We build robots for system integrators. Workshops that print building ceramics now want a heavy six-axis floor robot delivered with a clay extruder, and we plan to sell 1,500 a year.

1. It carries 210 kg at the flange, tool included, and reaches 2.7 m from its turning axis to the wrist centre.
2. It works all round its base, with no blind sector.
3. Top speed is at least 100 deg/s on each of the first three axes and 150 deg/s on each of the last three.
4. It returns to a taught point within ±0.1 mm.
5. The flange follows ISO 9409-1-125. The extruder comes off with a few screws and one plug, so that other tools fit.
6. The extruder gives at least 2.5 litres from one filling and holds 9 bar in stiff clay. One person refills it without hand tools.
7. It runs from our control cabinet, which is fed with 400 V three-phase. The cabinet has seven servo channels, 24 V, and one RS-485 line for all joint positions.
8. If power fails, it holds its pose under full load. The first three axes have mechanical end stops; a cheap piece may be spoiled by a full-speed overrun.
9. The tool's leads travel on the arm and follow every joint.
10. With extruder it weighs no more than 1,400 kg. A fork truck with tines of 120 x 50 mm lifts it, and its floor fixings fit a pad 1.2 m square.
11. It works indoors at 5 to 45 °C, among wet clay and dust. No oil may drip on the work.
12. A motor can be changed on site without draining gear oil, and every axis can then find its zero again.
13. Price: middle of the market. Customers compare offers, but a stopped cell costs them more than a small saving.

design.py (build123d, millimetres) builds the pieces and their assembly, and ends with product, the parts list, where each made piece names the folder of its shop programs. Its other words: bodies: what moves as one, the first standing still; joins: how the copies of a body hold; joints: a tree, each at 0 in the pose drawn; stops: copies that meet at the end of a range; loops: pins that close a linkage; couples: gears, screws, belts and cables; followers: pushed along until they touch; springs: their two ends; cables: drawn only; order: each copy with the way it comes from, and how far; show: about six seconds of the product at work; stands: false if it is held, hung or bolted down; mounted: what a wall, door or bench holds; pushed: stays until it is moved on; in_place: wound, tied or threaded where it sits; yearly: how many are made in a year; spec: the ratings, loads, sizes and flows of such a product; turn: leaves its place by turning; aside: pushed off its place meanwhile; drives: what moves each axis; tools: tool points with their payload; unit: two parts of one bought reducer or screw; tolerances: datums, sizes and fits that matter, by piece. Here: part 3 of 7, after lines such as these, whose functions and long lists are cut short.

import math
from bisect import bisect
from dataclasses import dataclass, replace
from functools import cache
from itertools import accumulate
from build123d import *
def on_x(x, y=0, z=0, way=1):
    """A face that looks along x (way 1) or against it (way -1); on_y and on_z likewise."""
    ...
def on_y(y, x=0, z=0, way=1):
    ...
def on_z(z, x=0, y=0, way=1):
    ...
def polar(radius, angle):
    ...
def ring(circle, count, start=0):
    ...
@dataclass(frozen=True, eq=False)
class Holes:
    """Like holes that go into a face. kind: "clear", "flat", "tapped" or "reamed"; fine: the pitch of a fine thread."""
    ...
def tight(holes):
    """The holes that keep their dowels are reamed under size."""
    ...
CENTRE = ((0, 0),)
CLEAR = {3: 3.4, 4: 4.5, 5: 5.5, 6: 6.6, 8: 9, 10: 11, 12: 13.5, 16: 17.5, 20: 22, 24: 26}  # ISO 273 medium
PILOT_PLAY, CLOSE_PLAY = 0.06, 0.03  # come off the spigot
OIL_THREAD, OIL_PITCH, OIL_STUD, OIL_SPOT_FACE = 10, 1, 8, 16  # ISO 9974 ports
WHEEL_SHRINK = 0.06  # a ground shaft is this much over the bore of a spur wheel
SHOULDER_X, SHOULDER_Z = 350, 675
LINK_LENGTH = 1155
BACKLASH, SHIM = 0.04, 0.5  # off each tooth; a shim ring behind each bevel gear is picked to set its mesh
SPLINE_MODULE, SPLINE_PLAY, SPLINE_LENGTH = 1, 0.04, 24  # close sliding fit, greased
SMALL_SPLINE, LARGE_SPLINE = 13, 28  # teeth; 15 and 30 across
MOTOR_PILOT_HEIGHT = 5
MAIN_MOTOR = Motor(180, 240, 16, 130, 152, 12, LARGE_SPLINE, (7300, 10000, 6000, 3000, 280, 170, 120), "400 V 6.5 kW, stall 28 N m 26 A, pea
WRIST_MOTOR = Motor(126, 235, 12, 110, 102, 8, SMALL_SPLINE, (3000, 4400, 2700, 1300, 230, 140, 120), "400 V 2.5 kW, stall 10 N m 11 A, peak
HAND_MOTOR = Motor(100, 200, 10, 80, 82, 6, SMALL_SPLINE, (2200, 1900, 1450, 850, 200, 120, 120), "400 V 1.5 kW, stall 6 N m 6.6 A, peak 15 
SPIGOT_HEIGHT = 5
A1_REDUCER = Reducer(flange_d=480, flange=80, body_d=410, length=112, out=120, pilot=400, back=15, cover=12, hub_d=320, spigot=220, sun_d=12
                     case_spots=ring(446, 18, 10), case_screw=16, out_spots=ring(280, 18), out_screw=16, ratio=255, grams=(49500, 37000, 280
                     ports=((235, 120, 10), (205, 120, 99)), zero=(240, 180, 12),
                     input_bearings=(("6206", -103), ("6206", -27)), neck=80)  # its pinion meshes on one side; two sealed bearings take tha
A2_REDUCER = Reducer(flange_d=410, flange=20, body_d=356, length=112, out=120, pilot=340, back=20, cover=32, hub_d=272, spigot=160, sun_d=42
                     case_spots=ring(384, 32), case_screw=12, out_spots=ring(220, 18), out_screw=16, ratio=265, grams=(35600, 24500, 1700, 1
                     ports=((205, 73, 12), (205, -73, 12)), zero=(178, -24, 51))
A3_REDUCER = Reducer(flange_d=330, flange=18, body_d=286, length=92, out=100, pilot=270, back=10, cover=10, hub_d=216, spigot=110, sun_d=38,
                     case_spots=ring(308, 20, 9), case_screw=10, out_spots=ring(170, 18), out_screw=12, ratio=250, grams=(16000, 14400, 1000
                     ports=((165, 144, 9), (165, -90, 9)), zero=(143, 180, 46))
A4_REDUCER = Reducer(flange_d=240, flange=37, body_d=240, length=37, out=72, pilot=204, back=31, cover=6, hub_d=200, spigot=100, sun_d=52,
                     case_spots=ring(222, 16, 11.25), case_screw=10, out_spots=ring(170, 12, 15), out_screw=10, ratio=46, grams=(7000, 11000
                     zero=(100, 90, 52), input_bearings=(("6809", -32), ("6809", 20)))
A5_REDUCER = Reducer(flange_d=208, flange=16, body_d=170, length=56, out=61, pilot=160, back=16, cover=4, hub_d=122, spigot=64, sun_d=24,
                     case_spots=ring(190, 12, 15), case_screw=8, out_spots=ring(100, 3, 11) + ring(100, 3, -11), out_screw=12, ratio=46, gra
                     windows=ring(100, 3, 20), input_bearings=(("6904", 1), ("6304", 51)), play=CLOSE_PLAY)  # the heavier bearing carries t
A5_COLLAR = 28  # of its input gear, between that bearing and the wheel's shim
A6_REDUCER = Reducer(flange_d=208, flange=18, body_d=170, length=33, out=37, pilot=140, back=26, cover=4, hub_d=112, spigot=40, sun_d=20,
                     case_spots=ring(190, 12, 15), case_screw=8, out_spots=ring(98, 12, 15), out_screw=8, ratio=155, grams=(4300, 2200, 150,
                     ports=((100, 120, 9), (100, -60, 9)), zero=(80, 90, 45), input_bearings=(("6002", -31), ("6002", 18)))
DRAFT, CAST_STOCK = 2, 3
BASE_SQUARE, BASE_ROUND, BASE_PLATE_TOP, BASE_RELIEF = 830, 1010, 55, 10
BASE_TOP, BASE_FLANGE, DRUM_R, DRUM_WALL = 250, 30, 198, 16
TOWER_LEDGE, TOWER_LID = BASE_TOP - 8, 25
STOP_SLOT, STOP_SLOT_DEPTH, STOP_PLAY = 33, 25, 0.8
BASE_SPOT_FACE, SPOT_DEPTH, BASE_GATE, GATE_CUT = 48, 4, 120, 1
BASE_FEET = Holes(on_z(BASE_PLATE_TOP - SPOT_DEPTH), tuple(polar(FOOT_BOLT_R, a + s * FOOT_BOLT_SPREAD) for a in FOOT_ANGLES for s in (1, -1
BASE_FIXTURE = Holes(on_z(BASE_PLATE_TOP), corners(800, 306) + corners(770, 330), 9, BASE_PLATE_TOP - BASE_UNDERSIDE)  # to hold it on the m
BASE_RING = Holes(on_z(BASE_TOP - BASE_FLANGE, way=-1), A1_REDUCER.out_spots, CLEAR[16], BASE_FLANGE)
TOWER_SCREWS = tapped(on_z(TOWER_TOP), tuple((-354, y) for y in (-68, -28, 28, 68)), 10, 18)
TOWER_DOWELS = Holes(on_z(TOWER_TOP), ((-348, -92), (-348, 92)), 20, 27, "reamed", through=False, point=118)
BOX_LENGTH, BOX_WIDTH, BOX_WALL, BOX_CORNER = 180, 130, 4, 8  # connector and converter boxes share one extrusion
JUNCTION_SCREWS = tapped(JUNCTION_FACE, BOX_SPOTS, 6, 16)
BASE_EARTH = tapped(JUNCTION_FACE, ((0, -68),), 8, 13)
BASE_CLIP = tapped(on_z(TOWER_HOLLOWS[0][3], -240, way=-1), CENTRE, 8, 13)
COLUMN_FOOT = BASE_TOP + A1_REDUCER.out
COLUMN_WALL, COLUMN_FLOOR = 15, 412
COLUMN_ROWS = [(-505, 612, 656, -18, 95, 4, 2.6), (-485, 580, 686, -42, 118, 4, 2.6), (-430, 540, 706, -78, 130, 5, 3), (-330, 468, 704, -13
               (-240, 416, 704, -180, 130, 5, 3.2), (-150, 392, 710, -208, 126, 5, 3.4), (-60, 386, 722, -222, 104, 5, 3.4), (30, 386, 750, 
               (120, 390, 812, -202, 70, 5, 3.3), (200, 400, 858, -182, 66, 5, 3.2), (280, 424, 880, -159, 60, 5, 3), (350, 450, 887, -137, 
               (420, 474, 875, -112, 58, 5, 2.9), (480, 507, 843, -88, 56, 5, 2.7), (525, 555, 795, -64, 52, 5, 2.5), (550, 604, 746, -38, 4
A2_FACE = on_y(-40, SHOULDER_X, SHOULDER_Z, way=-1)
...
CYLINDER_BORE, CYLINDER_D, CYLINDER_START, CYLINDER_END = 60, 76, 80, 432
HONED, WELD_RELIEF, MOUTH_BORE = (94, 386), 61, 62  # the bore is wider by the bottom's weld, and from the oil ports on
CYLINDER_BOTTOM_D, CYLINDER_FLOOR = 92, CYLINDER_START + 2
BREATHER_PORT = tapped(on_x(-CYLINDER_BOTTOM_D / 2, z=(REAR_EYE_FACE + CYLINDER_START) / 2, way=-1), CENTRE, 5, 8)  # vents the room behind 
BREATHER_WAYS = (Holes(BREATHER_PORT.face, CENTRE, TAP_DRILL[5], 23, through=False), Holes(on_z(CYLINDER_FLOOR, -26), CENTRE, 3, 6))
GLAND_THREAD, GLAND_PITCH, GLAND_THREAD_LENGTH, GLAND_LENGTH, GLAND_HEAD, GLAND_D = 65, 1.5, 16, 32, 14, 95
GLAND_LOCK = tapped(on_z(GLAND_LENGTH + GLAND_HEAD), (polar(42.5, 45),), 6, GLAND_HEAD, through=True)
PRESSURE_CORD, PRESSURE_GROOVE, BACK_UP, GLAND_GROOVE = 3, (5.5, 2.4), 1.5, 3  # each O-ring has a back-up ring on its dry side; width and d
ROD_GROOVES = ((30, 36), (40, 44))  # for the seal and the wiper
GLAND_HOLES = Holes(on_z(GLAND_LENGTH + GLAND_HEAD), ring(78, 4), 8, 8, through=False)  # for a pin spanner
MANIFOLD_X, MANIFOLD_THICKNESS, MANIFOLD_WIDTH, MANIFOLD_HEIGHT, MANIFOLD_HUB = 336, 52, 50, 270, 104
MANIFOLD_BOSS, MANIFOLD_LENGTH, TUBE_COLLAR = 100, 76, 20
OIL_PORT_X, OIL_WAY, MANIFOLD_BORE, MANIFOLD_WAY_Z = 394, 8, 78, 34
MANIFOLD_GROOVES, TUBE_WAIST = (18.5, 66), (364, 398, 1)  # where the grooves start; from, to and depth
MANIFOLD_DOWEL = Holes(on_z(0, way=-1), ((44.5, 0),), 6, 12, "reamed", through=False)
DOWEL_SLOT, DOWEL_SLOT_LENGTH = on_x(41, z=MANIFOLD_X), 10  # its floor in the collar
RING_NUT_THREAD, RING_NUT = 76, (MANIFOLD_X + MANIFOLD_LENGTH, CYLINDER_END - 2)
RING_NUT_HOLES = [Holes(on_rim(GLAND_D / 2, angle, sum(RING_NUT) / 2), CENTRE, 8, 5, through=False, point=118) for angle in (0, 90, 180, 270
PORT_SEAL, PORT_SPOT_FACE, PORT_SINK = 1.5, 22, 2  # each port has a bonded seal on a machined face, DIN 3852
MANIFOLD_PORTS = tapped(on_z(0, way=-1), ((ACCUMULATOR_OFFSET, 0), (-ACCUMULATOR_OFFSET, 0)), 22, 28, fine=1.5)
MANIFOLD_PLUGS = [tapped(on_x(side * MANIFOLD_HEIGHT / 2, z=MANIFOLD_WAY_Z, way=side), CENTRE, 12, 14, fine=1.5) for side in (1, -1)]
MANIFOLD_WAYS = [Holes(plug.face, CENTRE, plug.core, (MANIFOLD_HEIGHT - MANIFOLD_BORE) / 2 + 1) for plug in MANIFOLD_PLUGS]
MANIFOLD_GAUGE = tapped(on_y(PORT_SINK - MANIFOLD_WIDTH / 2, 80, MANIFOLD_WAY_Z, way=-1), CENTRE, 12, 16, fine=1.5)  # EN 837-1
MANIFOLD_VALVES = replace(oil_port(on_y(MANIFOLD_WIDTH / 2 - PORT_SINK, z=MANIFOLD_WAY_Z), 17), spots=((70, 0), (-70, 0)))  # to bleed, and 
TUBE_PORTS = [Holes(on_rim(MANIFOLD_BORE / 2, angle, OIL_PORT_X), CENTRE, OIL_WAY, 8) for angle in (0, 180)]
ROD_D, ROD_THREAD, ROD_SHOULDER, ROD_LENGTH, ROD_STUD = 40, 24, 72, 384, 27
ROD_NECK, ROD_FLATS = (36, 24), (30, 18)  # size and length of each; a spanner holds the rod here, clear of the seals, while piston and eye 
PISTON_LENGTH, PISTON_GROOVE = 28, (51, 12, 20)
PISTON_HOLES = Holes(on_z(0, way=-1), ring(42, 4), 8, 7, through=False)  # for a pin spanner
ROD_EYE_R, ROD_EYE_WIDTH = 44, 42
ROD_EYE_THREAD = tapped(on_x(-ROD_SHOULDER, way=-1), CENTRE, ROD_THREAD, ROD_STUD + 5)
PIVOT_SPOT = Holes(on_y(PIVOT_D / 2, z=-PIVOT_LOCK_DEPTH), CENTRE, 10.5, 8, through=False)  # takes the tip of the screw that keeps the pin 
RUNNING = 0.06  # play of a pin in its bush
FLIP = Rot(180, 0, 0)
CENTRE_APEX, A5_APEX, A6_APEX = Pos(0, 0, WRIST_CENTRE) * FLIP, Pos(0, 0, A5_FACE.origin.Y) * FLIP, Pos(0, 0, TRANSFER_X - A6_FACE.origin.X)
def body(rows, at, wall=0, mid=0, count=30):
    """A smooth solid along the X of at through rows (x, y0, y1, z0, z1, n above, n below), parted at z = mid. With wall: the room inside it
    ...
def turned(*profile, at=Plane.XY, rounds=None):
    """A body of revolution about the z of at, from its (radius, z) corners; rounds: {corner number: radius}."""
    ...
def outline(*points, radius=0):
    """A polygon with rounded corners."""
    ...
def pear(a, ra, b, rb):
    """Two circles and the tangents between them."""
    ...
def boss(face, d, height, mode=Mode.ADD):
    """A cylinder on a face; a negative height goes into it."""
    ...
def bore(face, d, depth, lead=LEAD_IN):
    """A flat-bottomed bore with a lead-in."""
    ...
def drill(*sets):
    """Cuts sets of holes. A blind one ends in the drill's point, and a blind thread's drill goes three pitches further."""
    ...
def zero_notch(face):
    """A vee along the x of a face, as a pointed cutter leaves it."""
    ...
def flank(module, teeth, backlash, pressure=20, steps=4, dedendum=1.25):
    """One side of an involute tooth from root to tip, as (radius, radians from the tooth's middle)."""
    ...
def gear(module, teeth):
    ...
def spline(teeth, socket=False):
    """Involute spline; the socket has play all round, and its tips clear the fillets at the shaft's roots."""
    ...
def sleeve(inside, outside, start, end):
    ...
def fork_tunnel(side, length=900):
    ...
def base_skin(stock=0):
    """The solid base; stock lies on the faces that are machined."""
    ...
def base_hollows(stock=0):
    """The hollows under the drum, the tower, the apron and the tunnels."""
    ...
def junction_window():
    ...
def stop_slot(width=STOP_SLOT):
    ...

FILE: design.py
def make_base():
    with BuildPart() as part:
        add(base_skin())
        add([base_hollows(), junction_window(), fork_tunnel(1), fork_tunnel(-1)], mode=Mode.SUBTRACT)
        with BuildSketch(on_z(0, 0, BASE_SQUARE / 2 - GATE_CUT + 10)):  # where the gate is milled off
            SlotCenterToCenter(BASE_GATE, 20)
        extrude(amount=BASE_PLATE_TOP, mode=Mode.SUBTRACT)
        bore(on_z(BASE_TOP), A1_REDUCER.spigot, BASE_FLANGE)
        extrude(on_z(TOWER_LEDGE) * stop_slot(), amount=-STOP_SLOT_DEPTH, mode=Mode.SUBTRACT)
        drill(BASE_FIXTURE, BASE_FEET, counterbores(BASE_FEET, BASE_SPOT_FACE, SPOT_DEPTH + 2), BASE_RING, TOWER_SCREWS, tight(TOWER_DOWELS), JUNCTION_SCREWS, BASE_EARTH, BASE_CLIP)
    return part.part


# Rotating column

@cache
def column_skin(stock=0):
    foot = A1_REDUCER.flange_d / 2
    with BuildPart() as part:
        add(body(COLUMN_ROWS, Plane.XZ, count=36))
        add(turned((0, -40), (A2_REDUCER.flange_d / 2 + 1, -40), (A2_REDUCER.flange_d / 2 - 1, 10), (0, 10), at=A2_FACE))
        add(turned((0, CAST_STOCK), (A2_RECESS + CAST_STOCK, CAST_STOCK), (A2_RECESS + 50, 50), (0, 50), at=A2_FACE), mode=Mode.SUBTRACT)
        add(turned((0, COLUMN_FOOT - stock), (foot, COLUMN_FOOT - stock), *FOOT_SLOPE, (0, 462), rounds={2: 25, 3: 100}).rotate(Axis.Z, 90))
        lug(outline(*FOOT_RELIEF, radius=15), -foot, FOOT_RELIEF_Y, edge=5, mode=Mode.SUBTRACT)
        add(turned((0, PIVOT_FACE.origin.Y), (68, PIVOT_FACE.origin.Y), (64, -55), (42 - 0.4 * stock, stock), (0, stock), at=PIVOT_FACE))
        add(turned((0, -20), (32, -20), (22 - stock / 2, stock), (0, stock), at=on_z(COLUMN_EYE.face.origin.Z, SHOULDER_X)))
        (x, y, z), length = DECK.origin, BOX_LENGTH / 2 + 6
        for reach in (y + BOX_WIDTH / 2 + 2, y - BOX_WIDTH / 2 - 2):
            extrude(Plane.XZ * outline((x - length, z - 50), (x + length, z - 50), (x + length, z + 5), (x - length, z + 5), radius=6), amount=-reach, taper=DRAFT)
        lug(outline(*COLUMN_STOP, radius=11), 0, COLUMN_STOP_Y, edge=5)
        lug(outline(*lug_side(COLUMN_BUFFER.face, 0, -36, 66), (129, 394), (231, 394), radius=12), 0, COLUMN_BUFFER.face.origin.Y - 26, edge=4)
        for x, z, radius, face in COLUMN_BOSSES:
            lug(Pos(x, z) * Face(Wire.make_circle(radius)), 0, face)
    return part.part

@cache
def column_core():
    """The room inside the column, with its openings."""
    a, ra, b, rb = COLLAR_MOUTH
    with BuildPart() as part:
        add(body([(-470, 566, 694, -54, 124, 4, 2.8), *COLUMN_ROWS[2:15]], Plane.XZ, COLUMN_WALL, count=26))
        with BuildSketch(on_y(0, *a)):  # the collar's inner wall
            Circle(ra + COLUMN_WALL)
            with Locations((-64, 0)):
                Rectangle(200, 400, align=(Align.MAX, Align.CENTER), mode=Mode.SUBTRACT)
        extrude(amount=200, mode=Mode.SUBTRACT)
        with Locations((0, 0, COLUMN_FLOOR)):
            Box(1000, 600, 100, align=(Align.CENTER, Align.CENTER, Align.MAX), mode=Mode.SUBTRACT)
        add(turned((0, -42), (212, -42), (A2_RECESS + 12, -16), (A2_RECESS + 62, 40), (0, 40), at=A2_FACE), mode=Mode.SUBTRACT)
        boss(PIVOT_FACE, 84, -79, Mode.SUBTRACT)
        boss(PIVOT_FACE.offset(20), PIVOT_D - 2 * CAST_STOCK, -130)
        with BuildSketch(A1_MOTOR_FACE.offset(3)):
            RectangleRounded(MAIN_MOTOR.square - 4, MAIN_MOTOR.square + 2, 10)
        extrude(amount=-100, mode=Mode.SUBTRACT)
        boss(A1_MOTOR_FACE.offset(10), A1_MOTOR_WELL, COLUMN_FLOOR - A1_MOTOR_FACE.origin.Z - 10)
        rims = []
        for depth, grow in ((30, 0), (16, 1), (6, 5), (-1, 12), (-7, 24), (-12, 44)):  # the lip's round
            rim = (on_y(400, way=-1) * pear(a, ra + grow, b, rb + grow)).wire()
            lip = COLLAR_LIP.offset(depth)
            points = [rim.position_at(k / 24) for k in range(24)]
            rims.append([p - Vector(0, (p - lip.origin).dot(lip.z_dir) / lip.z_dir.Y, 0) for p in points])
        rims = [[Vector(p.X, -60, p.Z) for p in rims[0]], *rims, [Vector(p.X, 260, p.Z) for p in rims[-1]]]
        add(Solid.make_loft([Wire([Edge.make_spline(points, periodic=True, parameters=list(range(25)))]) for points in rims], ruled=True))
        extrude(on_z(600) * outline(*COLUMN_HATCH, radius=30), amount=240)
        boss(on_y(-30, *COLUMN_CABLE_WAY, way=-1), 80, 130)
        extrude(on_y(140, way=-1) * outline(*COLUMN_WINDOW, radius=22), amount=-110)
    return part.part


def make_column():
    with BuildPart() as part:
        add(column_skin())
        add(column_core(), mode=Mode.SUBTRACT)
        bore(COLUMN_RING.face, A1_REDUCER.pilot, A1_REDUCER.back + 1)
        bore(COLUMN_RING.face.offset(-A1_REDUCER.back - 1), A1_REDUCER.hollow, 32)
        boss(A2_FACE, 2 * A2_RECESS, CAST_STOCK + 1, Mode.SUBTRACT)
        bore(A2_FACE, A2_REDUCER.pilot, A2_REDUCER.back + 1)
        bore(PIVOT_FACE, PIVOT_D, 80)
        for face, length, width in ((A1_MOTOR_FACE, MAIN_MOTOR.square + 4, MAIN_MOTOR.square + 4), (DECK, BOX_WIDTH + 30, BOX_LENGTH + 30)):
            with BuildSketch(face):
                RectangleRounded(length, width, 10.5)
            extrude(amount=12, mode=Mode.SUBTRACT)
        bore(A1_MOTOR_FACE, MAIN_MOTOR.pilot, MOTOR_PILOT_HEIGHT + 3)
        bore(A1_NECK_SEAT, A1_REDUCER.neck, COLUMN_FLOOR - A1_NECK_SEAT.origin.Z + 1)
        drill(COLUMN_FIXTURE, COLUMN_RING, COLUMN_A2_RING, COLUMN_MOTOR_SCREWS, COLUMN_EYE, DECK_SCREWS, DECK_STANDOFFS)
        drill(PIVOT_LOCK, counterbores(PIVOT_LOCK, 18, 24), COLUMN_BUFFER, COLUMN_CLIP, COLUMN_EARTH)
    return part.part


# Link arm

def lug(sketch, parting, *ends, edge=0, mode=Mode.ADD):
    """A lug or recess that is drafted from the parting to each of its ends in y; edge rounds the first end."""
    for end in ends:
        with BuildPart() as half:
            extrude(on_y(parting, way=-1) * sketch, amount=parting - end, taper=DRAFT)
            if edge and end == ends[0]:
                fillet(half.edges().group_by(Axis.Y)[-1 if end > parting else 0], edge)
        add(half.part, mode=mode)


def lug_side(face, parting, *ends):
    """(x, z) of points along a lug's face, where it meets the parting."""
    points = [face.from_local_coords((u, (parting - face.origin.Y) / face.y_dir.Y)) for u in ends]
    return [(p.X, p.Z) for p in points]


@cache
def link_skin(stock=0):
    with BuildPart() as part:
        add(body(LINK_ROWS, LINK_PLANE, mid=LINK_PARTING, count=40))
        for z, radius, skirt in ((0, SHOULDER_HUB_R, SHOULDER_SKIRT), (LINK_LENGTH, ELBOW_HUB_R, ELBOW_SKIRT)):
            add(turned((0, LINK_PARTING - 12), (radius - 12, LINK_PARTING - 12), (radius + 2, LINK_PARTING), (radius - 2, skirt), (0, skirt), at=on_y(0, z=z), rounds={3: 6}))
        add(Solid.make_loft([Wire([Edge.make_circle(radius, on_y(y, z=z))]) for y, z, radius in SHOULDER_FLARE]))
        lug(pear((EAR_X, EAR_Z), EAR_R + 3, (-135, 140), 40), LINK_PARTING, -148, EAR_FACE.origin.Y - CAST_STOCK)
        lug(pear((-200, 200), 32, (-130, 130), 62), LINK_PARTING, -100, -192, edge=12)  # root of the ear
        lug(outline(*lug_side(LINK_BUFFER.face, LINK_PARTING, -80, 36), (268, 44), (150, 124), radius=15), LINK_PARTING, -84, -215, edge=9)  # carries the buffer
        lug(pear(polar(180, HUB_LUG_ANGLE), 34, polar(209, HUB_LUG_ANGLE), 15), LINK_PARTING, -110, -197)
        lug(outline((-48, LINK_TOP - 50), (48, LINK_TOP - 50), (27, LINK_TOP), (-27, LINK_TOP), radius=8), LINK_PARTING, -156, -222)
        lug(Pos(0, LINK_LENGTH) * outline(*ELBOW_STOP, radius=8), LINK_PARTING, ELBOW_STOP_Y)
        for face in LINK_CLAMP_FACES:
            with BuildSketch(face.offset(-38)):
                SlotOverall(168, 62)
            extrude(amount=38 + stock, taper=12)
    return part.part


def hub_room(seat, reducer, stock):
    """The room for a reducer in the link arm's hub, with the seat standing up in it."""
    r, pad = reducer.body_d / 2 + 4, reducer.hub_d / 2
    return turned((0, stock), (pad - stock, stock), (pad + 3, -3), (r, -3), (r + 4, 120), (0, 120), at=seat, rounds={3: 5})


def ear_slot():
    """Room for the counterbalance's rod eye, which swings in from above, and for its rod through the shoulder's range."""
    far = [(EAR_X + x, EAR_Z + y) for x, y in (polar(150, 94), polar(190, 150), polar(190, 230), polar(230, 291))]
    with BuildPart() as part:
        extrude(on_y(BALANCER_Y, way=-1) * outline(*far, (EAR_X + 48, EAR_Z - 40), (EAR_X + 48, EAR_Z + 36), radius=25), amount=EAR_SLOT / 2, both=True)
    return part.part


@cache
def link_core(stock=0):
    """The hollow of the link arm and the two pockets that it opens into."""
    with BuildPart() as part:
        add(body(LINK_ROWS[5:14], LINK_PLANE, LINK_WALL, LINK_PARTING, count=20))
        boss(LINK_A2_RING.face.offset(2), 2 * SHOULDER_HUB_R - 6, -80, Mode.SUBTRACT)
        boss(LINK_A3_RING.face.offset(2), 2 * ELBOW_HUB_R + 4, -80, Mode.SUBTRACT)
        boss(EAR_FACE.offset(60), 230, -260, Mode.SUBTRACT)
        for holes, d in ((LINK_A2_RING, SHOULDER_POCKET), (LINK_A3_RING, ELBOW_POCKET)):
            add(turned((0, stock), (d / 2 - 19 - stock, stock), (d / 2 - 16, -3), (d / 2, -3), (d / 2 + 6, 170), (0, 170), at=holes.face, rounds={3: 8}))
        for face in ELBOW_LOBES:
            boss(face, ELBOW_LOBE_D, 90, Mode.SUBTRACT)
    return part.part


def zero_seat(holes):
    """The floor of the recess in a hub's skirt, from which the flat for a cartridge rises; x points outward."""
    return Plane(holes.face.origin - (0, ZERO_SEAT[1], 0), x_dir=holes.face.z_dir, z_dir=(0, 1, 0))


def make_link_arm():
    with BuildPart() as part:
        add(link_skin())
        add(link_core(), mode=Mode.SUBTRACT)
        add(ear_slot(), mode=Mode.SUBTRACT)
        for seat, reducer in ((LINK_A2_SEAT, A2_REDUCER), (LINK_A3_SEAT, A3_REDUCER)):
            add(hub_room(seat, reducer, 0), mode=Mode.SUBTRACT)
            bore(seat, reducer.spigot, 30)
        boss(on_z(LINK_TOP - GATE_CUT, 0, LINK_PARTING), 120, 10, Mode.SUBTRACT)
        boss(EAR_FACE, EAR_SEAT, CAST_STOCK + 1, Mode.SUBTRACT)
        bore(EAR_FACE, EAR_PIN_D, EAR_PIN_LENGTH + 1)
        for holes in LINK_ZEROS:
            with BuildSketch(zero_seat(holes)):
                with Locations((10, 0)):
                    SlotCenterToCenter(ZERO_SEAT[0], 20, rotation=90)
            extrude(amount=ZERO_SEAT[2], mode=Mode.SUBTRACT)
        drill(*LINK_ZEROS, LINK_FIXTURE, LINK_A2_RING, LINK_A3_RING, EAR_SCREWS, LINK_BUFFER, *LINK_CLAMP_SCREWS, *LINK_CLIPS, LINK_EARTH)
    return part.part


# Forearm

@cache
def arm_skin(stock=0):
    with BuildPart() as part:
        add(body(ARM_ROWS, Plane.XZ, count=24))
        add(turned((0, -70), (ARM_BOSS_R - 22, -70), (ARM_BOSS_R + 1, -36), (ARM_BOSS_R - stock / 36, stock), (0, stock), at=A3_FACE))
        for x in ARM_PAD_X:
            lug(outline((x - 23, 90), (x + 23, 90), (x + 23, ARM_PAD_TOP + 5), (x - 23, ARM_PAD_TOP + 5), radius=5), 0, 50, -50)
        upper, lower = (lug_side(holes.face, 0, -32, 32) for holes in ARM_BUFFERS)
        lug(outline(*upper, *lower, (226, 40), radius=8), 0, -142)  # carries the buffers
        lug(pear((ARM_CLIP.face.origin.X, ARM_CLIP.face.origin.Z), 16, (ARM_CLIP.face.origin.X, 90), 22), 0, ARM_CLIP.face.origin.Y)
        with BuildSketch(A3_MOTOR_FACE.offset(3)):
            RectangleRounded(MAIN_MOTOR.square + 14, MAIN_MOTOR.square + 14, 18)
        extrude(amount=60, taper=-12, mode=Mode.SUBTRACT)
    return part.part


@cache
def arm_core():
    with BuildPart() as part:
        add(body([(ARM_BACK + ARM_BACK_WALL, *ARM_ROWS[0][1:]), *ARM_ROWS[1:-1], (ARM_FRONT - 36, *ARM_ROWS[-1][1:])], Plane.XZ, ARM_WALL, count=20))
        boss(A3_FACE, 2 * ARM_BOSS_R + 8, -38, Mode.SUBTRACT)
        with BuildSketch(A3_MOTOR_FACE.offset(-32)):
            RectangleRounded(MAIN_MOTOR.square + 52, MAIN_MOTOR.square + 52, 30)
        extrude(amount=100, mode=Mode.SUBTRACT)
        for face in REAR_MOTOR_FACES:
            boss(face.offset(-ARM_BACK_WALL - 1), SHAFT_CHANNEL, -CONNECTING_LENGTH - 10)
        boss(A3_FACE.offset(40), A3_REDUCER.pilot - 10, -90)
        boss(ARM_NOSE.offset(80), A4_REDUCER.pilot - 8, -130)
    return part.part


def cable_tube_profile():
    return stepped(0, (CABLE_TUBE_SEAT + CABLE_TUBE_PRESS, ARM_BACK_WALL + CAST_STOCK), (CABLE_TUBE_D, CABLE_TUBE_LENGTH), hole=CABLE_TUBE_BORE)


def make_cable_tube():
    with BuildPart() as part:
        add(turned(*cable_tube_profile()))
    return part.part


def make_forearm():
    with BuildPart() as part:
        add(arm_skin())
        add(arm_core(), mode=Mode.SUBTRACT)
        with Locations((0, 0, ARM_PAD_TOP)):
            Box(600, 120, 20, align=(Align.CENTER, Align.CENTER, Align.MIN), mode=Mode.SUBTRACT)
        with BuildSketch(A3_MOTOR_FACE):
            RectangleRounded(MAIN_MOTOR.square + 6, MAIN_MOTOR.square + 6, 11)
        extrude(amount=6, mode=Mode.SUBTRACT)
        bore(A3_FACE, A3_REDUCER.pilot, A3_REDUCER.back + 1)
        bore(A3_MOTOR_FACE, MAIN_MOTOR.pilot, 34)
        bore(ARM_NOSE, A4_REDUCER.pilot, 40)
        for face in REAR_MOTOR_FACES:
            bore(face, WRIST_MOTOR.pilot, MOTOR_PILOT_HEIGHT + 3)
            bore(face, 50, 34, 0)
        bore(ARM_CABLE_WAY, CABLE_TUBE_SEAT, 34, 0)
        drill(ARM_A3_RING, ARM_MOTOR_SCREWS, *ARM_REAR_SCREWS, ARM_NOSE_SCREWS, ARM_PAD_SCREWS, ARM_CLIP, ARM_EARTH, *ARM_BUFFERS)
    return part.part


# Wrist

def bearing_fits(name):
    """Journal, seat and width."""
    d, outside, width = BEARINGS[name]
    return d + SEAT, outside - SEAT, width


def counterbores(holes, d, depth):
    return Holes(holes.face.offset(depth), holes.spots, d, depth, "flat")


def spot_face(port):
    return counterbores(port, OIL_SPOT_FACE, 6)


def ring_groove(face, inside):
    """Groove in a face for an O-ring with this bore."""
    add(face * sleeve(inside + CORD - GROOVE_WIDTH, inside + CORD + GROOVE_WIDTH, -GROOVE_DEPTH, 0), mode=Mode.SUBTRACT)


def root_d(teeth):
    """The neck behind a spline, into which the hob runs out."""
    return SPLINE_MODULE * (teeth - 2.5) - 0.1


def tip_d(teeth):
    return SPLINE_MODULE * (teeth + 2)


def stepped(start, *steps, hole=0, edge=0.5):
    """Profile of a shaft from z = start through (diameter, end) steps, chamfered at both ends."""
    points, z = [], start
    for d, end in steps:
        points += [(d / 2, z), (d / 2, end)]
        z = end
    (r0, _), (r1, _) = points[0], points[-1]
    return [(hole / 2, start), (r0 - edge, start), (r0, start + edge), *points[1:-1], (r1, z - edge), (r1 - edge, z), (hole / 2, z)]


def led_in(profile, corner, drop, length):
    """A shaft's profile with a cone for a seal's lip at the corner of a shoulder; length is negative where the shaft steps down."""
    k, (r, z) = profile.index(corner), corner
    return profile[:k] + [(r - drop, z), (r, z + length)][::1 if length > 0 else -1] + profile[k + 1:]


def hob(teeth, start, length):
    with BuildPart() as gaps:
        with BuildSketch(Plane.XY.offset(start)):
            Circle(tip_d(teeth))
            add(spline(teeth), mode=Mode.SUBTRACT)
        extrude(amount=length)
    add(gaps.part, mode=Mode.SUBTRACT)


def wrist_housing_profile():
    """The middle seat is H7: its bearing is pressed onto the hollow shaft first, and slides in with it."""
    r, spigot, room = A4_REDUCER.flange_d / 2, (A4_REDUCER.pilot - WRIST_PLAY) / 2, A4_REDUCER.pilot / 2
    (_, seat, width), near, far = BEARINGS["6005"], HOUSING_GROOVE + GROOVE_WIDTH / 2, HOUSING_GROOVE - GROOVE_WIDTH / 2
    return [(HAND_MOTOR.pilot / 2, -WRIST_SPIGOT), (spigot - 1, -WRIST_SPIGOT), (spigot, 1 - WRIST_SPIGOT), (spigot, 0), (r - 1, 0), (r, 1), (r, WRIST_LENGTH - 1), (r - 1, WRIST_LENGTH),
            (room + 1, WRIST_LENGTH), (room, WRIST_LENGTH - 1), (room, near), (room + GROOVE_DEPTH, near), (room + GROOVE_DEPTH, far), (room, far),
            (room, BULKHEAD), (seat / 2, BULKHEAD), (seat / 2, BULKHEAD - width), (21, BULKHEAD - width), (21, BULKHEAD - width - 2),
            (CENTRE_OIL_WAY / 2, BULKHEAD - width - 2), (CENTRE_OIL_WAY / 2, PINION_SEAL[1]), (PINION_WAY / 2, PINION_SEAL[1]), (PINION_WAY / 2, PINION_SEAL[0]), (PINION_WAY / 2 + 0.5, LEAK_ROOM[1]),
            (LEAK_ROOM[0] / 2, LEAK_ROOM[1]), (LEAK_ROOM[0] / 2, 0), (HAND_MOTOR.pilot / 2, 0)]


def make_wrist_housing():
    tail_width = BEARINGS[PINION_TAIL_BEARING][2]
    with BuildPart() as part:
        add(turned(*wrist_housing_profile()))
        for x in (SHAFT_OFFSET, -SHAFT_OFFSET):
            bore(on_z(BULKHEAD, x), PINION_OIL_WAY, BULKHEAD + WRIST_SPIGOT, 0)
            bore(on_z(BULKHEAD, x), *bearing_fits(PINION_BEARING)[1:], 0)
            bore(on_z(-WRIST_SPIGOT, x, way=-1), *bearing_fits(PINION_TAIL_BEARING)[1:], 0.5)
            bore(on_z(tail_width - WRIST_SPIGOT, x, way=-1), PINION_WAY, PINION_SEAL[1] + WRIST_SPIGOT - tail_width, 0.5)
        ring_groove(WRIST_BACK, MOTOR_RING)
        drill(WEEP_WAY)
        drill(WRIST_THROUGH, WRIST_RING, WRIST_MOTOR_SCREWS, WEEP_PORT, *WRIST_PLUGS, *map(spot_face, WRIST_PLUGS))
    return part.part


def make_weep_plug():
    with BuildPart() as part:
        add(turned(*shank(WEEP_PORT.d, 8), (0, 0)))
        extrude(outline(*ring(7, 6)), amount=-8, mode=Mode.SUBTRACT)  # the gauze in its hexagon socket is left out
    return part.part


def pinion_profile(at):
    d, (journal, _, width), tail = BEARINGS[PINION_TAIL_BEARING][0], bearing_fits(PINION_BEARING), PINION_TAIL - HOB_RUN_OUT
    profile = stepped(tail - COUPLING_SPLINE, (tip_d(SMALL_SPLINE), tail), (root_d(SMALL_SPLINE), PINION_TAIL), (d, -WRIST_SPIGOT - 1.3), (d - 0.7, -WRIST_SPIGOT),  # groove for DIN 471
                      (d + SEAT, TRACK_START), (SEAL_TRACK, BULKHEAD - width), (journal, BULKHEAD), (21, at), (SPUR_MODULE * (PINION_TEETH + 2), at + SPUR_WIDTH))
    return led_in(profile, (SEAL_TRACK / 2, TRACK_START), *TRACK_CONE)


def make_pinion(at):
    with BuildPart() as part:
        add(turned(*pinion_profile(at)[:-4], (0, at)))
        extrude(on_z(at) * gear(SPUR_MODULE, PINION_TEETH), amount=SPUR_WIDTH)
        hob(SMALL_SPLINE, PINION_TAIL - HOB_RUN_OUT - COUPLING_SPLINE, COUPLING_SPLINE)
    return part.part


def make_a4_pinion():
    return make_pinion(A4_WHEEL_Z)


def make_a5_pinion():
    return make_pinion(A5_WHEEL_Z)


def make_wheel(hole):
    with BuildPart() as part:
        extrude(gear(SPUR_MODULE, WHEEL_TEETH), amount=SPUR_WIDTH)
        bore(on_z(SPUR_WIDTH), hole, SPUR_WIDTH, 0.5)
    return part.part


def make_a4_wheel():
    return make_wheel(A4_WHEEL_BORE)


def make_a5_wheel():
    return make_wheel(A5_WHEEL_BORE)


def make_connecting_shaft():
    return make_tube(CONNECTING_D, CONNECTING_BORE, CONNECTING_LENGTH)


def shaft_end_profile():
    neck = SHAFT_END - SPLINE_LENGTH
    return stepped(-14, (CONNECTING_BORE - 0.1, 0), (CONNECTING_D, 4), (tip_d(SMALL_SPLINE), neck - HOB_RUN_OUT), (root_d(SMALL_SPLINE), neck), (tip_d(SMALL_SPLINE), SHAFT_END))


def make_shaft_end():
    with BuildPart() as part:
        add(turned(*shaft_end_profile()))
        hob(SMALL_SPLINE, SHAFT_END - SPLINE_LENGTH, SPLINE_LENGTH)
    return part.part


def make_coupling_sleeve():
    with BuildPart() as part:
        add(turned(*stepped(0, (COUPLING_D, COUPLING_LENGTH))))
        extrude(spline(SMALL_SPLINE, socket=True), amount=COUPLING_LENGTH, mode=Mode.SUBTRACT)
    return part.part


def hollow_shaft_profile():
    (d, _, width), end = BEARINGS["6005"], WRIST_CENTRE - HOLLOW_SHAFT_END
    return stepped(BULKHEAD - width, (d + SEAT, BULKHEAD), (A5_WHEEL_BORE + WHEEL_SHRINK, A5_WHEEL_Z + SPUR_WIDTH), (tip_d(LARGE_SPLINE), end - SPLINE_LENGTH - HOB_RUN_OUT),
                   (root_d(LARGE_SPLINE), end - SPLINE_LENGTH), (tip_d(LARGE_SPLINE), end), hole=HOLLOW_SHAFT_BORE)


def make_hollow_shaft():
    with BuildPart() as part:
        add(turned(*hollow_shaft_profile()))
        hob(LARGE_SPLINE, WRIST_CENTRE - HOLLOW_SHAFT_END - SPLINE_LENGTH, SPLINE_LENGTH)
    return part.part


def mitre_seat(m, apex=Location()):
    """Cuts the keyseat and the thread into a shaft's end."""
    width, _, depth, _ = m.key
    with BuildPart() as keyseat:
        with BuildSketch(m.key_end):
            SlotCenterPoint((-m.back / 2, 0), (0, 0), width)
        extrude(amount=2 * depth)
    add(apex * keyseat.part, mode=Mode.SUBTRACT)
    drill(m.thread(apex))


def make_mitre_key(m):
    width, length, *_ = m.key
    with BuildPart() as part:
        with Locations(m.key_end):
            Box(length, width, width, align=(Align.MAX, Align.CENTER, Align.MIN))
    return part.part


def make_mitre_washer(m):
    hole, d, thickness = m.washer
    return sleeve(hole, d, m.face - thickness, m.face)


def mitre_screws(m, places):
    return [at * Pos(0, 0, m.face - m.washer[2]) * FLIP for at in places]


def centre_shaft_profile():
    profile = stepped(-WRIST_SPIGOT - SPLINE_LENGTH, (tip_d(SMALL_SPLINE), -WRIST_SPIGOT), (root_d(SMALL_SPLINE), HOB_RUN_OUT - WRIST_SPIGOT), (tip_d(SMALL_SPLINE), TRACK_START), (SEAL_TRACK, PINION_SEAL[1] + 6),
                      (SEAL_BORE, WRIST_CENTRE - CENTRE_SHAFT_SHOULDER), (BEARINGS["6001"][0] + SEAT, WRIST_CENTRE - A6_MITRE.back), (A6_MITRE.seat, WRIST_CENTRE - A6_MITRE.nose))
    return led_in(profile, (SEAL_TRACK / 2, TRACK_START), *TRACK_CONE)


def make_centre_shaft():
    with BuildPart() as part:
        add(turned(*centre_shaft_profile()))
        hob(SMALL_SPLINE, -WRIST_SPIGOT - SPLINE_LENGTH, SPLINE_LENGTH)
        mitre_seat(A6_MITRE, CENTRE_APEX)
    return part.part


def gear_spacer_profile():
    hole, d, start, end = GEAR_SPACER
    return [(hole / 2, start), (d / 2, start), (d / 2, end - 0.5), (d / 2 - 0.5, end), (hole / 2, end)]


def make_gear_spacer():
    with BuildPart() as part:
        add(turned(*gear_spacer_profile()))
    return part.part


def mitre_gear(m, *hub):
    """A bought mitre gear with its cone's apex at the origin; hub: its (radius, z) corners from the rim round to the bore."""
    pitch, slant, small = BEVEL_MODULE * m.teeth / 2, math.sqrt(0.5), 0.72
    side = flank(BEVEL_MODULE, m.teeth / slant, BACKLASH, steps=3)
    side = [(side[0][0] - 0.5, side[0][1])] + side
    back = Plane((0, 0, 2 * pitch), x_dir=(slant, 0, -slant), z_dir=(slant, 0, slant))
    heel = [back.from_local_coords(polar(r, math.degrees(a))) for r, a in [(r, -a) for r, a in side] + side[::-1]]
    root = (pitch - 1.25 * BEVEL_MODULE * slant, pitch + 1.25 * BEVEL_MODULE * slant)
    toe = (root[0] * (small - 0.01), root[1] * (small - 0.01))
    tooth = Solid.make_loft([Wire.make_polygon(heel), Wire.make_polygon([p * small for p in heel])], ruled=True)
    with BuildPart() as part:
        add(turned(toe, (root[0] * 1.01, root[1] * 1.01), *hub, (hub[-1][0], m.face), (toe[0] - 1, m.face)))
        with PolarLocations(0, m.teeth):
            add(tooth)
    return part.part

def make_a5_bevel_pinion():
    (hub, _, width), seat = BEARINGS["6008"], bearing_fits("6001")[1] / 2
    end = HOLLOW_SHAFT_END + SPLINE_LENGTH
    with BuildPart() as part:
        add(mitre_gear(A5_MITRE, (23, 34), (23, NECK_BEARING - SHIM), ((hub + SEAT) / 2, NECK_BEARING - SHIM), ((hub + SEAT) / 2, end), (12, end), (12, CENTRE_SHAFT_SHOULDER), (seat, CENTRE_SHAFT_SHOULDER)))
        extrude(on_z(end) * spline(LARGE_SPLINE, socket=True), amount=-SPLINE_LENGTH - 0.5, mode=Mode.SUBTRACT)
    return part.part


def keyed_mitre_gear(m, *hub):
    width, _, _, depth = m.key
    with BuildPart() as part:
        add(mitre_gear(m, *hub, (hub[-1][0], m.back - SHIM), (m.bore / 2, m.back - SHIM)))
        Box(m.bore / 2 + depth, width, m.back, align=(Align.MIN, Align.CENTER, Align.MIN), mode=Mode.SUBTRACT)
    return part.part


def make_a5_bevel_wheel():
    return keyed_mitre_gear(A5_MITRE, (23, 34), (18, 34))


def make_a6_bevel_gear():
    return keyed_mitre_gear(A6_MITRE, (11.5, 23.5))


def sun_steps(r):
    """An input gear from its bearing in the cover to that in the carrier; its shoulders stand between the two."""
    (size, rear), (_, front) = r.input_bearings
    d, _, width = BEARINGS[size]
    return (d, rear + width), (d + 3, rear + width + 0.5), (r.sun_d, r.levels[1] - 0.5), (d + 3, front), (d, front + width)


def make_a4_input_gear():
    r, seat = A4_REDUCER, A4_WHEEL_Z - WRIST_LENGTH
    return turned(*stepped(seat, (A4_WHEEL_BORE + WHEEL_SHRINK, seat + SPUR_WIDTH), *sun_steps(r), hole=r.hollow - 2))


def make_a5_input_gear():
    r, m, apex = A5_REDUCER, A5_MITRE, A5_APEX.position.Z
    with BuildPart() as part:
        add(turned(*stepped(r.levels[0] + 1, (r.sun_d, r.levels[1]), (r.shaft_d, r.out + SPIGOT_HEIGHT), (A5_COLLAR, apex - m.back), (m.seat, apex - m.nose))))
        mitre_seat(m, A5_APEX)
    return part.part


def make_a6_input_gear():
    r, m, apex = A6_REDUCER, A6_MITRE, A6_APEX.position.Z
    with BuildPart() as part:
        add(turned(*stepped(apex + m.nose, (m.seat, apex + m.back), *sun_steps(r))))
        mitre_seat(m, A6_APEX)
    return part.part


@cache
def neck_skin(stock=0):
    rim, face = A4_REDUCER.hub_d / 2, NECK_BACK + NECK_FLANGE
    with BuildPart() as part:
        add(body(NECK_ROWS, Plane.XZ, count=12))
        add(turned((0, NECK_BACK), (rim, NECK_BACK), (rim, face), (NECK_COLLAR, face), (NECK_COLLAR, face + 5), (0, face + 14), at=on_x(0)))
        add(turned((0, -NECK_HALF - stock), (NECK_HEAD_R - 1.5 - stock / 37, -NECK_HALF - stock), (NECK_HEAD_R, 0), (NECK_HEAD_R - 1.5 - stock / 37, NECK_HALF + stock), (0, NECK_HALF + stock), at=on_y(0)))
    return part.part


def neck_core(reach=0):
    step = -NECK_BEARING - NECK_SEAT
    return turned((0, NECK_BACK - reach), (NECK_CORE / 2, NECK_BACK - reach), (NECK_CORE / 2, step - 6), (NECK_BORE / 2, step), (NECK_BORE / 2, -2), (0, -2), at=on_x(0))


def make_wrist_neck():
    back = on_x(NECK_BACK, way=-1)
    with BuildPart() as part:
        add(neck_skin())
        add(neck_core(), mode=Mode.SUBTRACT)
        bore(back, A4_REDUCER.spigot, SPIGOT_HEIGHT + 1)
        bore(back, bearing_fits("6008")[1], -NECK_BEARING - NECK_BACK, 0)
        bore(NECK_A5_RING.face, A5_REDUCER.spigot, NECK_HALF + 22)
        bore(NECK_CARTRIDGE_SCREWS.face, CARTRIDGE_SPIGOT, NECK_HALF - 20, 0.5)
        ring_groove(back, NECK_SEAL_RING)
        zero_notch(NECK_NOTCH)
        drill(NECK_RING, NECK_A5_RING, NECK_DOWELS, NECK_CARTRIDGE_SCREWS, *NECK_PLUGS, *map(spot_face, NECK_PLUGS))
    return part.part


def make_bearing_sleeve():
    return make_tube(*BEARING_SLEEVE, *SLEEVE_HOLES)


def cartridge_profile():
    (_, seat, width), journal = bearing_fits("6001"), BEARINGS["6812"][0] - CLOSE_PLAY
    outside = stepped(A6_MITRE.back, (CARTRIDGE_SPIGOT - CLOSE_PLAY, NECK_HALF), (journal, CARTRIDGE_COLLAR + CHEEK_FLOAT), (65, CARTRIDGE_TOP), hole=seat + 1)
    r, low, high = seat / 2, A6_MITRE.back + width, CARTRIDGE_TOP - width
    return outside + [(r, CARTRIDGE_TOP - 0.5), (r, high), (CARTRIDGE_BORE / 2, high), (CARTRIDGE_BORE / 2, low), (r, low), (r, A6_MITRE.back + 0.5)]


def make_bearing_cartridge():
    with BuildPart() as part:
        add(turned(*cartridge_profile()))
        drill(CARTRIDGE_HOLES)
    return part.part


def cross_shaft_profile():
    d, _, width = BEARINGS["6001"]
    shoulder = A6_MITRE.back + width
    profile = stepped(A6_MITRE.nose, (A6_MITRE.seat, A6_MITRE.back), (d + SEAT, shoulder), (CROSS_SHAFT_D, CARTRIDGE_TOP - width), (d + SEAT, TRANSFER_END),
                      (d - 0.5, TRANSFER_END + 1.3), (d + SEAT, TRANSFER_END + 4))  # groove for DIN 471
    return led_in(profile, (CROSS_SHAFT_D / 2, shoulder), 0.8, 2)


def make_key():
    with BuildPart() as part:
        with BuildSketch(KEY_FACE):
            SlotOverall(KEY_LENGTH, KEY)
        extrude(amount=KEY)
    return part.part


def make_cross_shaft():
    with BuildPart() as part:
        add(turned(*cross_shaft_profile()))
        add(make_key(), mode=Mode.SUBTRACT)
        mitre_seat(A6_MITRE)
    return part.part


def make_pulley():
    r, rim, low, high = BEARINGS["6001"][0] / 2, PULLEY_R + 3, BELT_Z - 0.5, BELT_Z + BELT_WIDTH + 0.5
    with BuildPart() as part:
        add(turned((r + 0.5, CARTRIDGE_TOP), (8, CARTRIDGE_TOP), (14, CARTRIDGE_TOP + 2), (14, low - 1), (rim, low - 1), (rim, low), (PULLEY_R, low), (PULLEY_R, high), (rim, high), (rim, high + 1),
                   (PULLEY_R - 6, high + 1), (PULLEY_R - 6, low + 4), (14, low + 4), (14, TRANSFER_END), (r, TRANSFER_END), (r, CARTRIDGE_TOP + 0.5)))
        with BuildSketch(Plane.XY.offset(low)):
            with PolarLocations(PULLEY_R - 0.5, PULLEY_TEETH):
                Circle(1.6)
        extrude(amount=high - low, mode=Mode.SUBTRACT)
        Box(r + KEYWAY, KEY, TRANSFER_END, align=(Align.MIN, Align.CENTER, Align.MIN), mode=Mode.SUBTRACT)
    return part.part


def belt_outline(radius):
    """Round both pulleys at this radius, and under the roller."""
    (x, y), reach = ROLLER_AT, PULLEY_R + BELT_BACK + ROLLER_D / 2
    wrap = math.degrees(math.asin(reach / math.hypot(x, y)) - math.atan2(y, x))
    with BuildSketch() as sketch:
        with BuildLine():
            rear = CenterArc((0, 0), radius, 90 - wrap, 180 + wrap)
            front = CenterArc((TRANSFER_X, 0), radius, -90, 180 + wrap)
            dip = CenterArc(ROLLER_AT, reach - radius, 270 - wrap, 2 * wrap)
            for start, end in ((rear @ 1, front @ 0), (front @ 1, dip @ 1), (dip @ 0, rear @ 0)):
                Line(start, end)
        make_face()
    return sketch.sketch


def make_belt():
    """Without its teeth"""
    with BuildPart() as part:
        with BuildSketch(Plane.XY.offset(BELT_Z)):
            add(belt_outline(PULLEY_R + BELT_BACK))
            add(belt_outline(PULLEY_R), mode=Mode.SUBTRACT)
        extrude(amount=BELT_WIDTH)
    return part.part


def roller_race(gap):
    """The roller's bearing is a ridge on its hub"""
    low, high = BELT_Z + 4 - gap, BELT_Z + BELT_WIDTH - 4 + gap
    return [(10 + gap, BELT_Z), (10 + gap, low), (12 + gap, low), (12 + gap, high), (10 + gap, high), (10 + gap, BELT_Z + BELT_WIDTH)]


def make_roller_hub():
    hole, neck = Holes(on_z(ROLLER_SEAT, ROLLER_THROW), CENTRE, CLEAR[6], ROLLER_SEAT + BELT_POCKET_FLOOR), BELT_Z + BELT_WIDTH + 1
    with BuildPart() as part:
        add(turned((0, -BELT_POCKET_FLOOR), (10, -BELT_POCKET_FLOOR), *roller_race(0)[1:-1], (10, neck), (0, neck)))
        with BuildSketch(Plane.XY.offset(neck)):
            RegularPolygon(ROLLER_FLATS / 2, 6, major_radius=False)
        extrude(amount=ROLLER_TOP - neck)
        drill(hole, counterbores(hole, 11, ROLLER_TOP - ROLLER_SEAT))
    return part.part


def make_belt_roller():
    return turned(*roller_race(0.05), (ROLLER_D / 2, BELT_Z + BELT_WIDTH), (ROLLER_D / 2, BELT_Z))


def oval(inset=0):
    a, ra, b, rb = OVAL
    with BuildSketch() as sketch:
        add(pear(a, ra - inset, b, rb - inset))
        with Locations((A6_FACE.origin.X - inset, 0)):
            Rectangle(40, 200, align=(Align.MIN, Align.CENTER), mode=Mode.SUBTRACT)
    return sketch.sketch


@cache
def swing_block(stock=0):
    """The swing housing without the gap between its cheeks."""
    front, rim = A6_FACE.origin.X + stock, A6_REDUCER.flange_d / 2
    with BuildPart() as part:
        extrude(Plane.XZ * pear((0, 0), ROUND_CHEEK_R + 2, (110, 0), 94), amount=-SWING_A5_RING.face.origin.Y - stock, taper=DRAFT)
        add(turned((0, -130), (170, -130), (170, 40), (rim + 12, 118), (rim - 6, 150), (0, 150), at=on_x(0)), mode=Mode.INTERSECT)
        a, ra, b, rb = OVAL
        extrude(Plane.XZ * pear(a, ra + 4, b, rb + 4), amount=stock - OVAL_CHEEK, taper=DRAFT)
        add(turned((0, 70), (72, 70), (80, 124), (rim, A6_FACE.origin.X - SWING_FLANGE), (rim, front + 20), (0, front + 20), at=on_x(0)))
        for face in (A6_FACE, SWING_A5_RING.face):
            boss(face.offset(stock), 500, 40, Mode.SUBTRACT)
    return part.part


@cache
def swing_gap():
    """Room for the neck as the housing swings 125 degrees each way."""
    nose = [*SWING_NOSE, (SWING_NOSE[-1][0], 150), (-160, 150)]
    with BuildPart() as part:
        extrude(Plane.XZ * outline(*nose, *[(x, -z) for x, z in nose[::-1]]), amount=CHEEK_INSIDE, both=True)
        add(turned((0, -70), (35, -70), (35, -48), (30, -32), (0, -32), at=on_y(0, TRANSFER_X)), mode=Mode.SUBTRACT)
    return part.part


def make_swing_housing():
    with BuildPart() as part:
        add(swing_block())
        add(swing_gap(), mode=Mode.SUBTRACT)
        bore(SWING_A5_RING.face, A5_REDUCER.body_d + CLOSE_PLAY, 45)
        bore(A6_FACE, A6_REDUCER.pilot, A6_REDUCER.back + 0.5)
        bore(A6_FACE, 42, A6_FACE.origin.X - TRANSFER_X, 0)
        with BuildSketch(on_y(BELT_POCKET_FLOOR, TRANSFER_X / 2, way=-1)):
            SlotCenterToCenter(TRANSFER_X, BELT_POCKET)
        extrude(amount=50, mode=Mode.SUBTRACT)
        bore(on_y(BELT_POCKET_FLOOR, way=-1), CHEEK_SEAT, -BELT_POCKET_FLOOR - CARTRIDGE_COLLAR + BEARINGS["6812"][2], 0.5)
        bore(on_y(BELT_POCKET_FLOOR, way=-1), CHEEK_WAY, 20, 0)
        bore(on_y(BELT_POCKET_FLOOR, TRANSFER_X, way=-1), BEARINGS["6812"][0] + 0.5, -BELT_POCKET_FLOOR - NECK_HALF, 0)
        bore(SWING_CARTRIDGE_SCREWS.face, CARTRIDGE_SPIGOT, SWING_CARTRIDGE_SEAT, 0.5)
        ring_groove(A6_FACE, SWING_RING)
        drill(SWING_A5_RING, SWING_A6_RING, SWING_COVER_SCREWS, SWING_CARTRIDGE_SCREWS, ROLLER_THREAD, SWING_ZERO)
    return part.part


def make_oval_cover():
    with BuildPart() as part:
        extrude(oval(1), amount=OVAL_COVER)
        chamfer(part.edges().group_by(Axis.Z)[-1], OVAL_EDGE)
        bore(*OVAL_RECESS, 0)
        bore(*OVAL_ZERO_WAY)
        drill(OVAL_HOLES, counterbores(OVAL_HOLES, OVAL_SINK, 6))
    return part.part


def reducer_cap_profile():
    r, pilot = A5_REDUCER.flange_d / 2, A5_REDUCER.pilot / 2
    return [(pilot + 1, 0), (r - 0.5, 0), (r, 0.5), (r, CAP_FLANGE - 1), (r - 1, CAP_FLANGE), (pilot + CAP_WALL + 2, CAP_FLANGE), (pilot + CAP_WALL, CAP_HEIGHT - 6), (pilot - 1, CAP_HEIGHT),
            (0, CAP_HEIGHT), (0, CAP_HEIGHT - CAP_TOP), (pilot - 4, CAP_HEIGHT - CAP_TOP), (pilot, CAP_HEIGHT - CAP_TOP - 4), (pilot, 1)]


def make_reducer_cap():
    with BuildPart() as part:
        add(turned(*reducer_cap_profile()))
        ring_groove(on_z(0, way=-1), CAP_RING)
        drill(CAP_HOLES, CAP_PLUG)
    return part.part


def tool_flange_profile():
    r, spigot = TOOL_CENTRE_BORE / 2, A6_REDUCER.spigot / 2
    rim = stepped(0, (TOOL_FLANGE_D, FLANGE_GROOVE[0]), (TOOL_FLANGE_D - 4, FLANGE_GROOVE[1]), (TOOL_FLANGE_D, TOOL_FLANGE), edge=1)
    return [(spigot + 0.5, 0), *rim[1:-1], (r + 0.5, TOOL_FLANGE), (r, TOOL_FLANGE - 0.5), (r, TOOL_FLANGE - 8), (spigot, TOOL_FLANGE - 8), (spigot, 0.5)]


def make_tool_flange():
    with BuildPart() as part:
        add(turned(*tool_flange_profile()))
        zero_notch(FLANGE_NOTCH)
        drill(FLANGE_THREADS, FLANGE_DOWEL, FLANGE_HOLES, counterbores(FLANGE_HOLES, 14, 9))
    return part.part


# Counterbalance

def eye_outline(radius, face, flat):
    """A round eye with a flat at x = face."""
    with BuildSketch() as sketch:
        Circle(radius)
        with Locations((face / 2, 0)):
            Rectangle(abs(face), flat)
        fillet([v for v in sketch.vertices() if abs(abs(v.Y) - flat / 2) < 0.01 and abs(v.X - face) > 0.01], 11)
    return sketch.sketch


def eye_seat(size):
    return BEARINGS[size][1] - 3 * SEAT  # P7


def make_rear_eye():
    with BuildPart() as part:
        extrude(eye_outline(REAR_EYE_D / 2, REAR_EYE_FACE, REAR_EYE_FLAT), amount=REAR_EYE_WIDTH / 2, both=True)
        bore(on_z(REAR_EYE_WIDTH / 2), REAR_EYE_WAY, REAR_EYE_WIDTH, 0)
        bore(on_z(REAR_EYE_WIDTH / 2), eye_seat(REAR_BEARING), REAR_SEAT)
    return part.part


def cylinder_bottom_profile():
    return stepped(REAR_EYE_FACE, (CYLINDER_BOTTOM_D, CYLINDER_START), (WELD_RELIEF - 0.3, CYLINDER_FLOOR))


def make_cylinder_bottom():
    with BuildPart() as part:
        add(turned(*cylinder_bottom_profile()))
        drill(*BREATHER_WAYS)
        drill(BREATHER_PORT)
    return part.part


def cylinder_tube_profile(waist=True):
    """The oil ports lie in a waist outside, which leads the oil to the manifold's ways, and in the wider bore inside, so that no seal is pushed over their edges."""
    r, seat, mouth, thread = CYLINDER_BORE / 2, (MANIFOLD_BORE - PILOT_PLAY) / 2, MOUTH_BORE / 2, CYLINDER_END - GLAND_THREAD_LENGTH - 4
    collar, crest, relief = MANIFOLD_X - TUBE_COLLAR, RING_NUT_THREAD / 2, RING_NUT[0] - 0.5
    outside = [(CYLINDER_D / 2, CYLINDER_START), (CYLINDER_D / 2, collar - 2), (CYLINDER_D / 2 + 2, collar), (GLAND_D / 2, collar), (GLAND_D / 2, MANIFOLD_X), (seat, MANIFOLD_X), *tube_waist() * waist,
               (seat, relief - 2.5), (crest, relief), (crest - 1.15, relief), (crest - 1.15, relief + 4), (crest, relief + 4), (crest, CYLINDER_END - 1), (crest - 1, CYLINDER_END)]
    return [*outside, (GLAND_THREAD / 2, CYLINDER_END), (GLAND_THREAD / 2, thread), (mouth + 0.7, thread), (mouth, thread - 2), (mouth, HONED[1] + 3.5), (r, HONED[1]),
            (r, HONED[0]), (WELD_RELIEF / 2, HONED[0] - 2), (WELD_RELIEF / 2, CYLINDER_START)]


def tube_waist():
    (start, end, depth), seat = TUBE_WAIST, (MANIFOLD_BORE - PILOT_PLAY) / 2
    return [(seat, start - 3), (seat - depth, start), (seat - depth, end), (seat, end + 3)]


def make_cylinder_tube():
    with BuildPart() as part:
        add(turned(*cylinder_tube_profile()))
        with BuildSketch(DOWEL_SLOT):
            SlotCenterToCenter(2 * DOWEL_SLOT_LENGTH, MANIFOLD_DOWEL.d)
        extrude(amount=10, mode=Mode.SUBTRACT)
        drill(*TUBE_PORTS)
    return part.part


def manifold_outline(stock=0):
    with BuildSketch() as sketch:
        Rectangle(MANIFOLD_HEIGHT + 2 * stock, MANIFOLD_WIDTH)
        Circle(MANIFOLD_HUB / 2)
        fillet([v for v in sketch.vertices() if abs(v.X) < MANIFOLD_HUB / 2 and abs(abs(v.Y) - MANIFOLD_WIDTH / 2) < 0.01], 12)
    return sketch.sketch


def make_manifold():
    with BuildPart() as part:
        extrude(manifold_outline(), amount=MANIFOLD_THICKNESS)
        boss(Plane.XY, MANIFOLD_BOSS, MANIFOLD_LENGTH)
        for face in (on_z(0, way=-1), on_z(MANIFOLD_LENGTH)):
            bore(face, MANIFOLD_BORE, MANIFOLD_LENGTH, 0.6)
        for z in MANIFOLD_GROOVES:
            boss(on_z(z), MANIFOLD_BORE + 2 * PRESSURE_GROOVE[1], PRESSURE_GROOVE[0], Mode.SUBTRACT)
        drill(*MANIFOLD_WAYS)
        drill(MANIFOLD_PORTS, tight(MANIFOLD_DOWEL), *MANIFOLD_PLUGS)
        for ports in (MANIFOLD_GAUGE, MANIFOLD_VALVES):
            drill(ports, counterbores(ports, PORT_SPOT_FACE, PORT_SINK))
    return part.part


def manifold_collar_profile():
    return stepped(RING_NUT[0], (GLAND_D, RING_NUT[1]), hole=RING_NUT_THREAD, edge=1)


def make_manifold_collar():
    """The ring nut."""
    with BuildPart() as part:
        add(turned(*manifold_collar_profile()))
        drill(*RING_NUT_HOLES)
    return part.part


def back_up_ring(inside):
    return sleeve(inside, inside + 2 * PRESSURE_GROOVE[1], 0, BACK_UP)


def gland_profile():
    """From its inner end: O-ring groove, thread and head outside, and the grooves of wiper and rod seal inside."""
    r, nose, thread, (width, depth) = (ROD_D + 0.1) / 2, MOUTH_BORE - 0.1, GLAND_LENGTH - GLAND_THREAD_LENGTH, PRESSURE_GROOVE
    outside = stepped(0, (nose, GLAND_GROOVE), (MOUTH_BORE - 2 * depth, GLAND_GROOVE + width), (nose, thread), (GLAND_THREAD, GLAND_LENGTH - 4), (GLAND_THREAD - 3, GLAND_LENGTH),
                      (GLAND_D, GLAND_LENGTH + GLAND_HEAD), hole=2 * r)
    return outside + [corner for start, end in ROD_GROOVES[::-1] for corner in ((r, end), (r + 4, end), (r + 4, start), (r, start))]


def make_gland():
    with BuildPart() as part:
        add(turned(*gland_profile()))
        drill(GLAND_HOLES, GLAND_LOCK)
    return part.part


def piston_rod_profile():
    relief, (neck, length) = ROD_THREAD - 4.4, ROD_NECK
    profile = stepped(-ROD_STUD, (ROD_THREAD, -6), (relief, 0), (ROD_D, ROD_LENGTH - length), (neck, ROD_LENGTH), (relief, ROD_LENGTH + 6), (ROD_THREAD, ROD_LENGTH + ROD_STUD), edge=2)
    return led_in(profile, (ROD_D / 2, ROD_LENGTH - length), 1.5, -4)  # ISO 5597


def make_piston_rod():
    flats, length = ROD_FLATS
    with BuildPart() as part:
        add(turned(*piston_rod_profile()))
        with Locations(*[on_x(side * flats / 2, z=ROD_LENGTH, way=side) for side in (1, -1)]):
            Box(2 * length, ROD_D, 10, align=(Align.CENTER, Align.CENTER, Align.MIN), mode=Mode.SUBTRACT)
    return part.part


def piston_profile():
    (groove, start, end), d = PISTON_GROOVE, CYLINDER_BORE - 0.3
    return stepped(0, (d, start), (groove, end), (d, PISTON_LENGTH), hole=ROD_THREAD)


def make_piston():
    with BuildPart() as part:
        add(turned(*piston_profile()))
        drill(PISTON_HOLES)
    return part.part


def make_rod_eye():
    with BuildPart() as part:
        extrude(eye_outline(ROD_EYE_R, -ROD_SHOULDER, ROD_EYE_WIDTH), amount=ROD_EYE_WIDTH / 2, both=True)
        bore(on_z(ROD_EYE_WIDTH / 2), eye_seat(ROD_BEARING), ROD_EYE_WIDTH)
        drill(ROD_EYE_THREAD)
    return part.part


def pivot_pin_profile():
    """z = 0 is the column's face."""
    return stepped(-78, (PIVOT_D - RUNNING, 0), (bearing_fits(REAR_BEARING)[0], REAR_SEAT + 1), (REAR_EYE_WAY - 8, REAR_EYE_WIDTH + 2), (70, REAR_EYE_WIDTH + 12), edge=1)


def make_pivot_pin():
    with BuildPart() as part:
        add(turned(*pivot_pin_profile()))
        drill(PIVOT_SPOT)
    return part.part


EAR_PIN_HOLES = Holes(on_z(8), EAR_SCREWS.spots, CLEAR[6], 8)


def ear_pin_profile():
    return stepped(-EAR_PIN_LENGTH, (EAR_PIN_D - CLOSE_PLAY, 0), (72, EAR_PIN_HOLES.depth), edge=1)


def make_ear_pin():
    with BuildPart() as part:
        add(turned(*ear_pin_profile()))
        drill(EAR_PIN_HOLES)
    return part.part
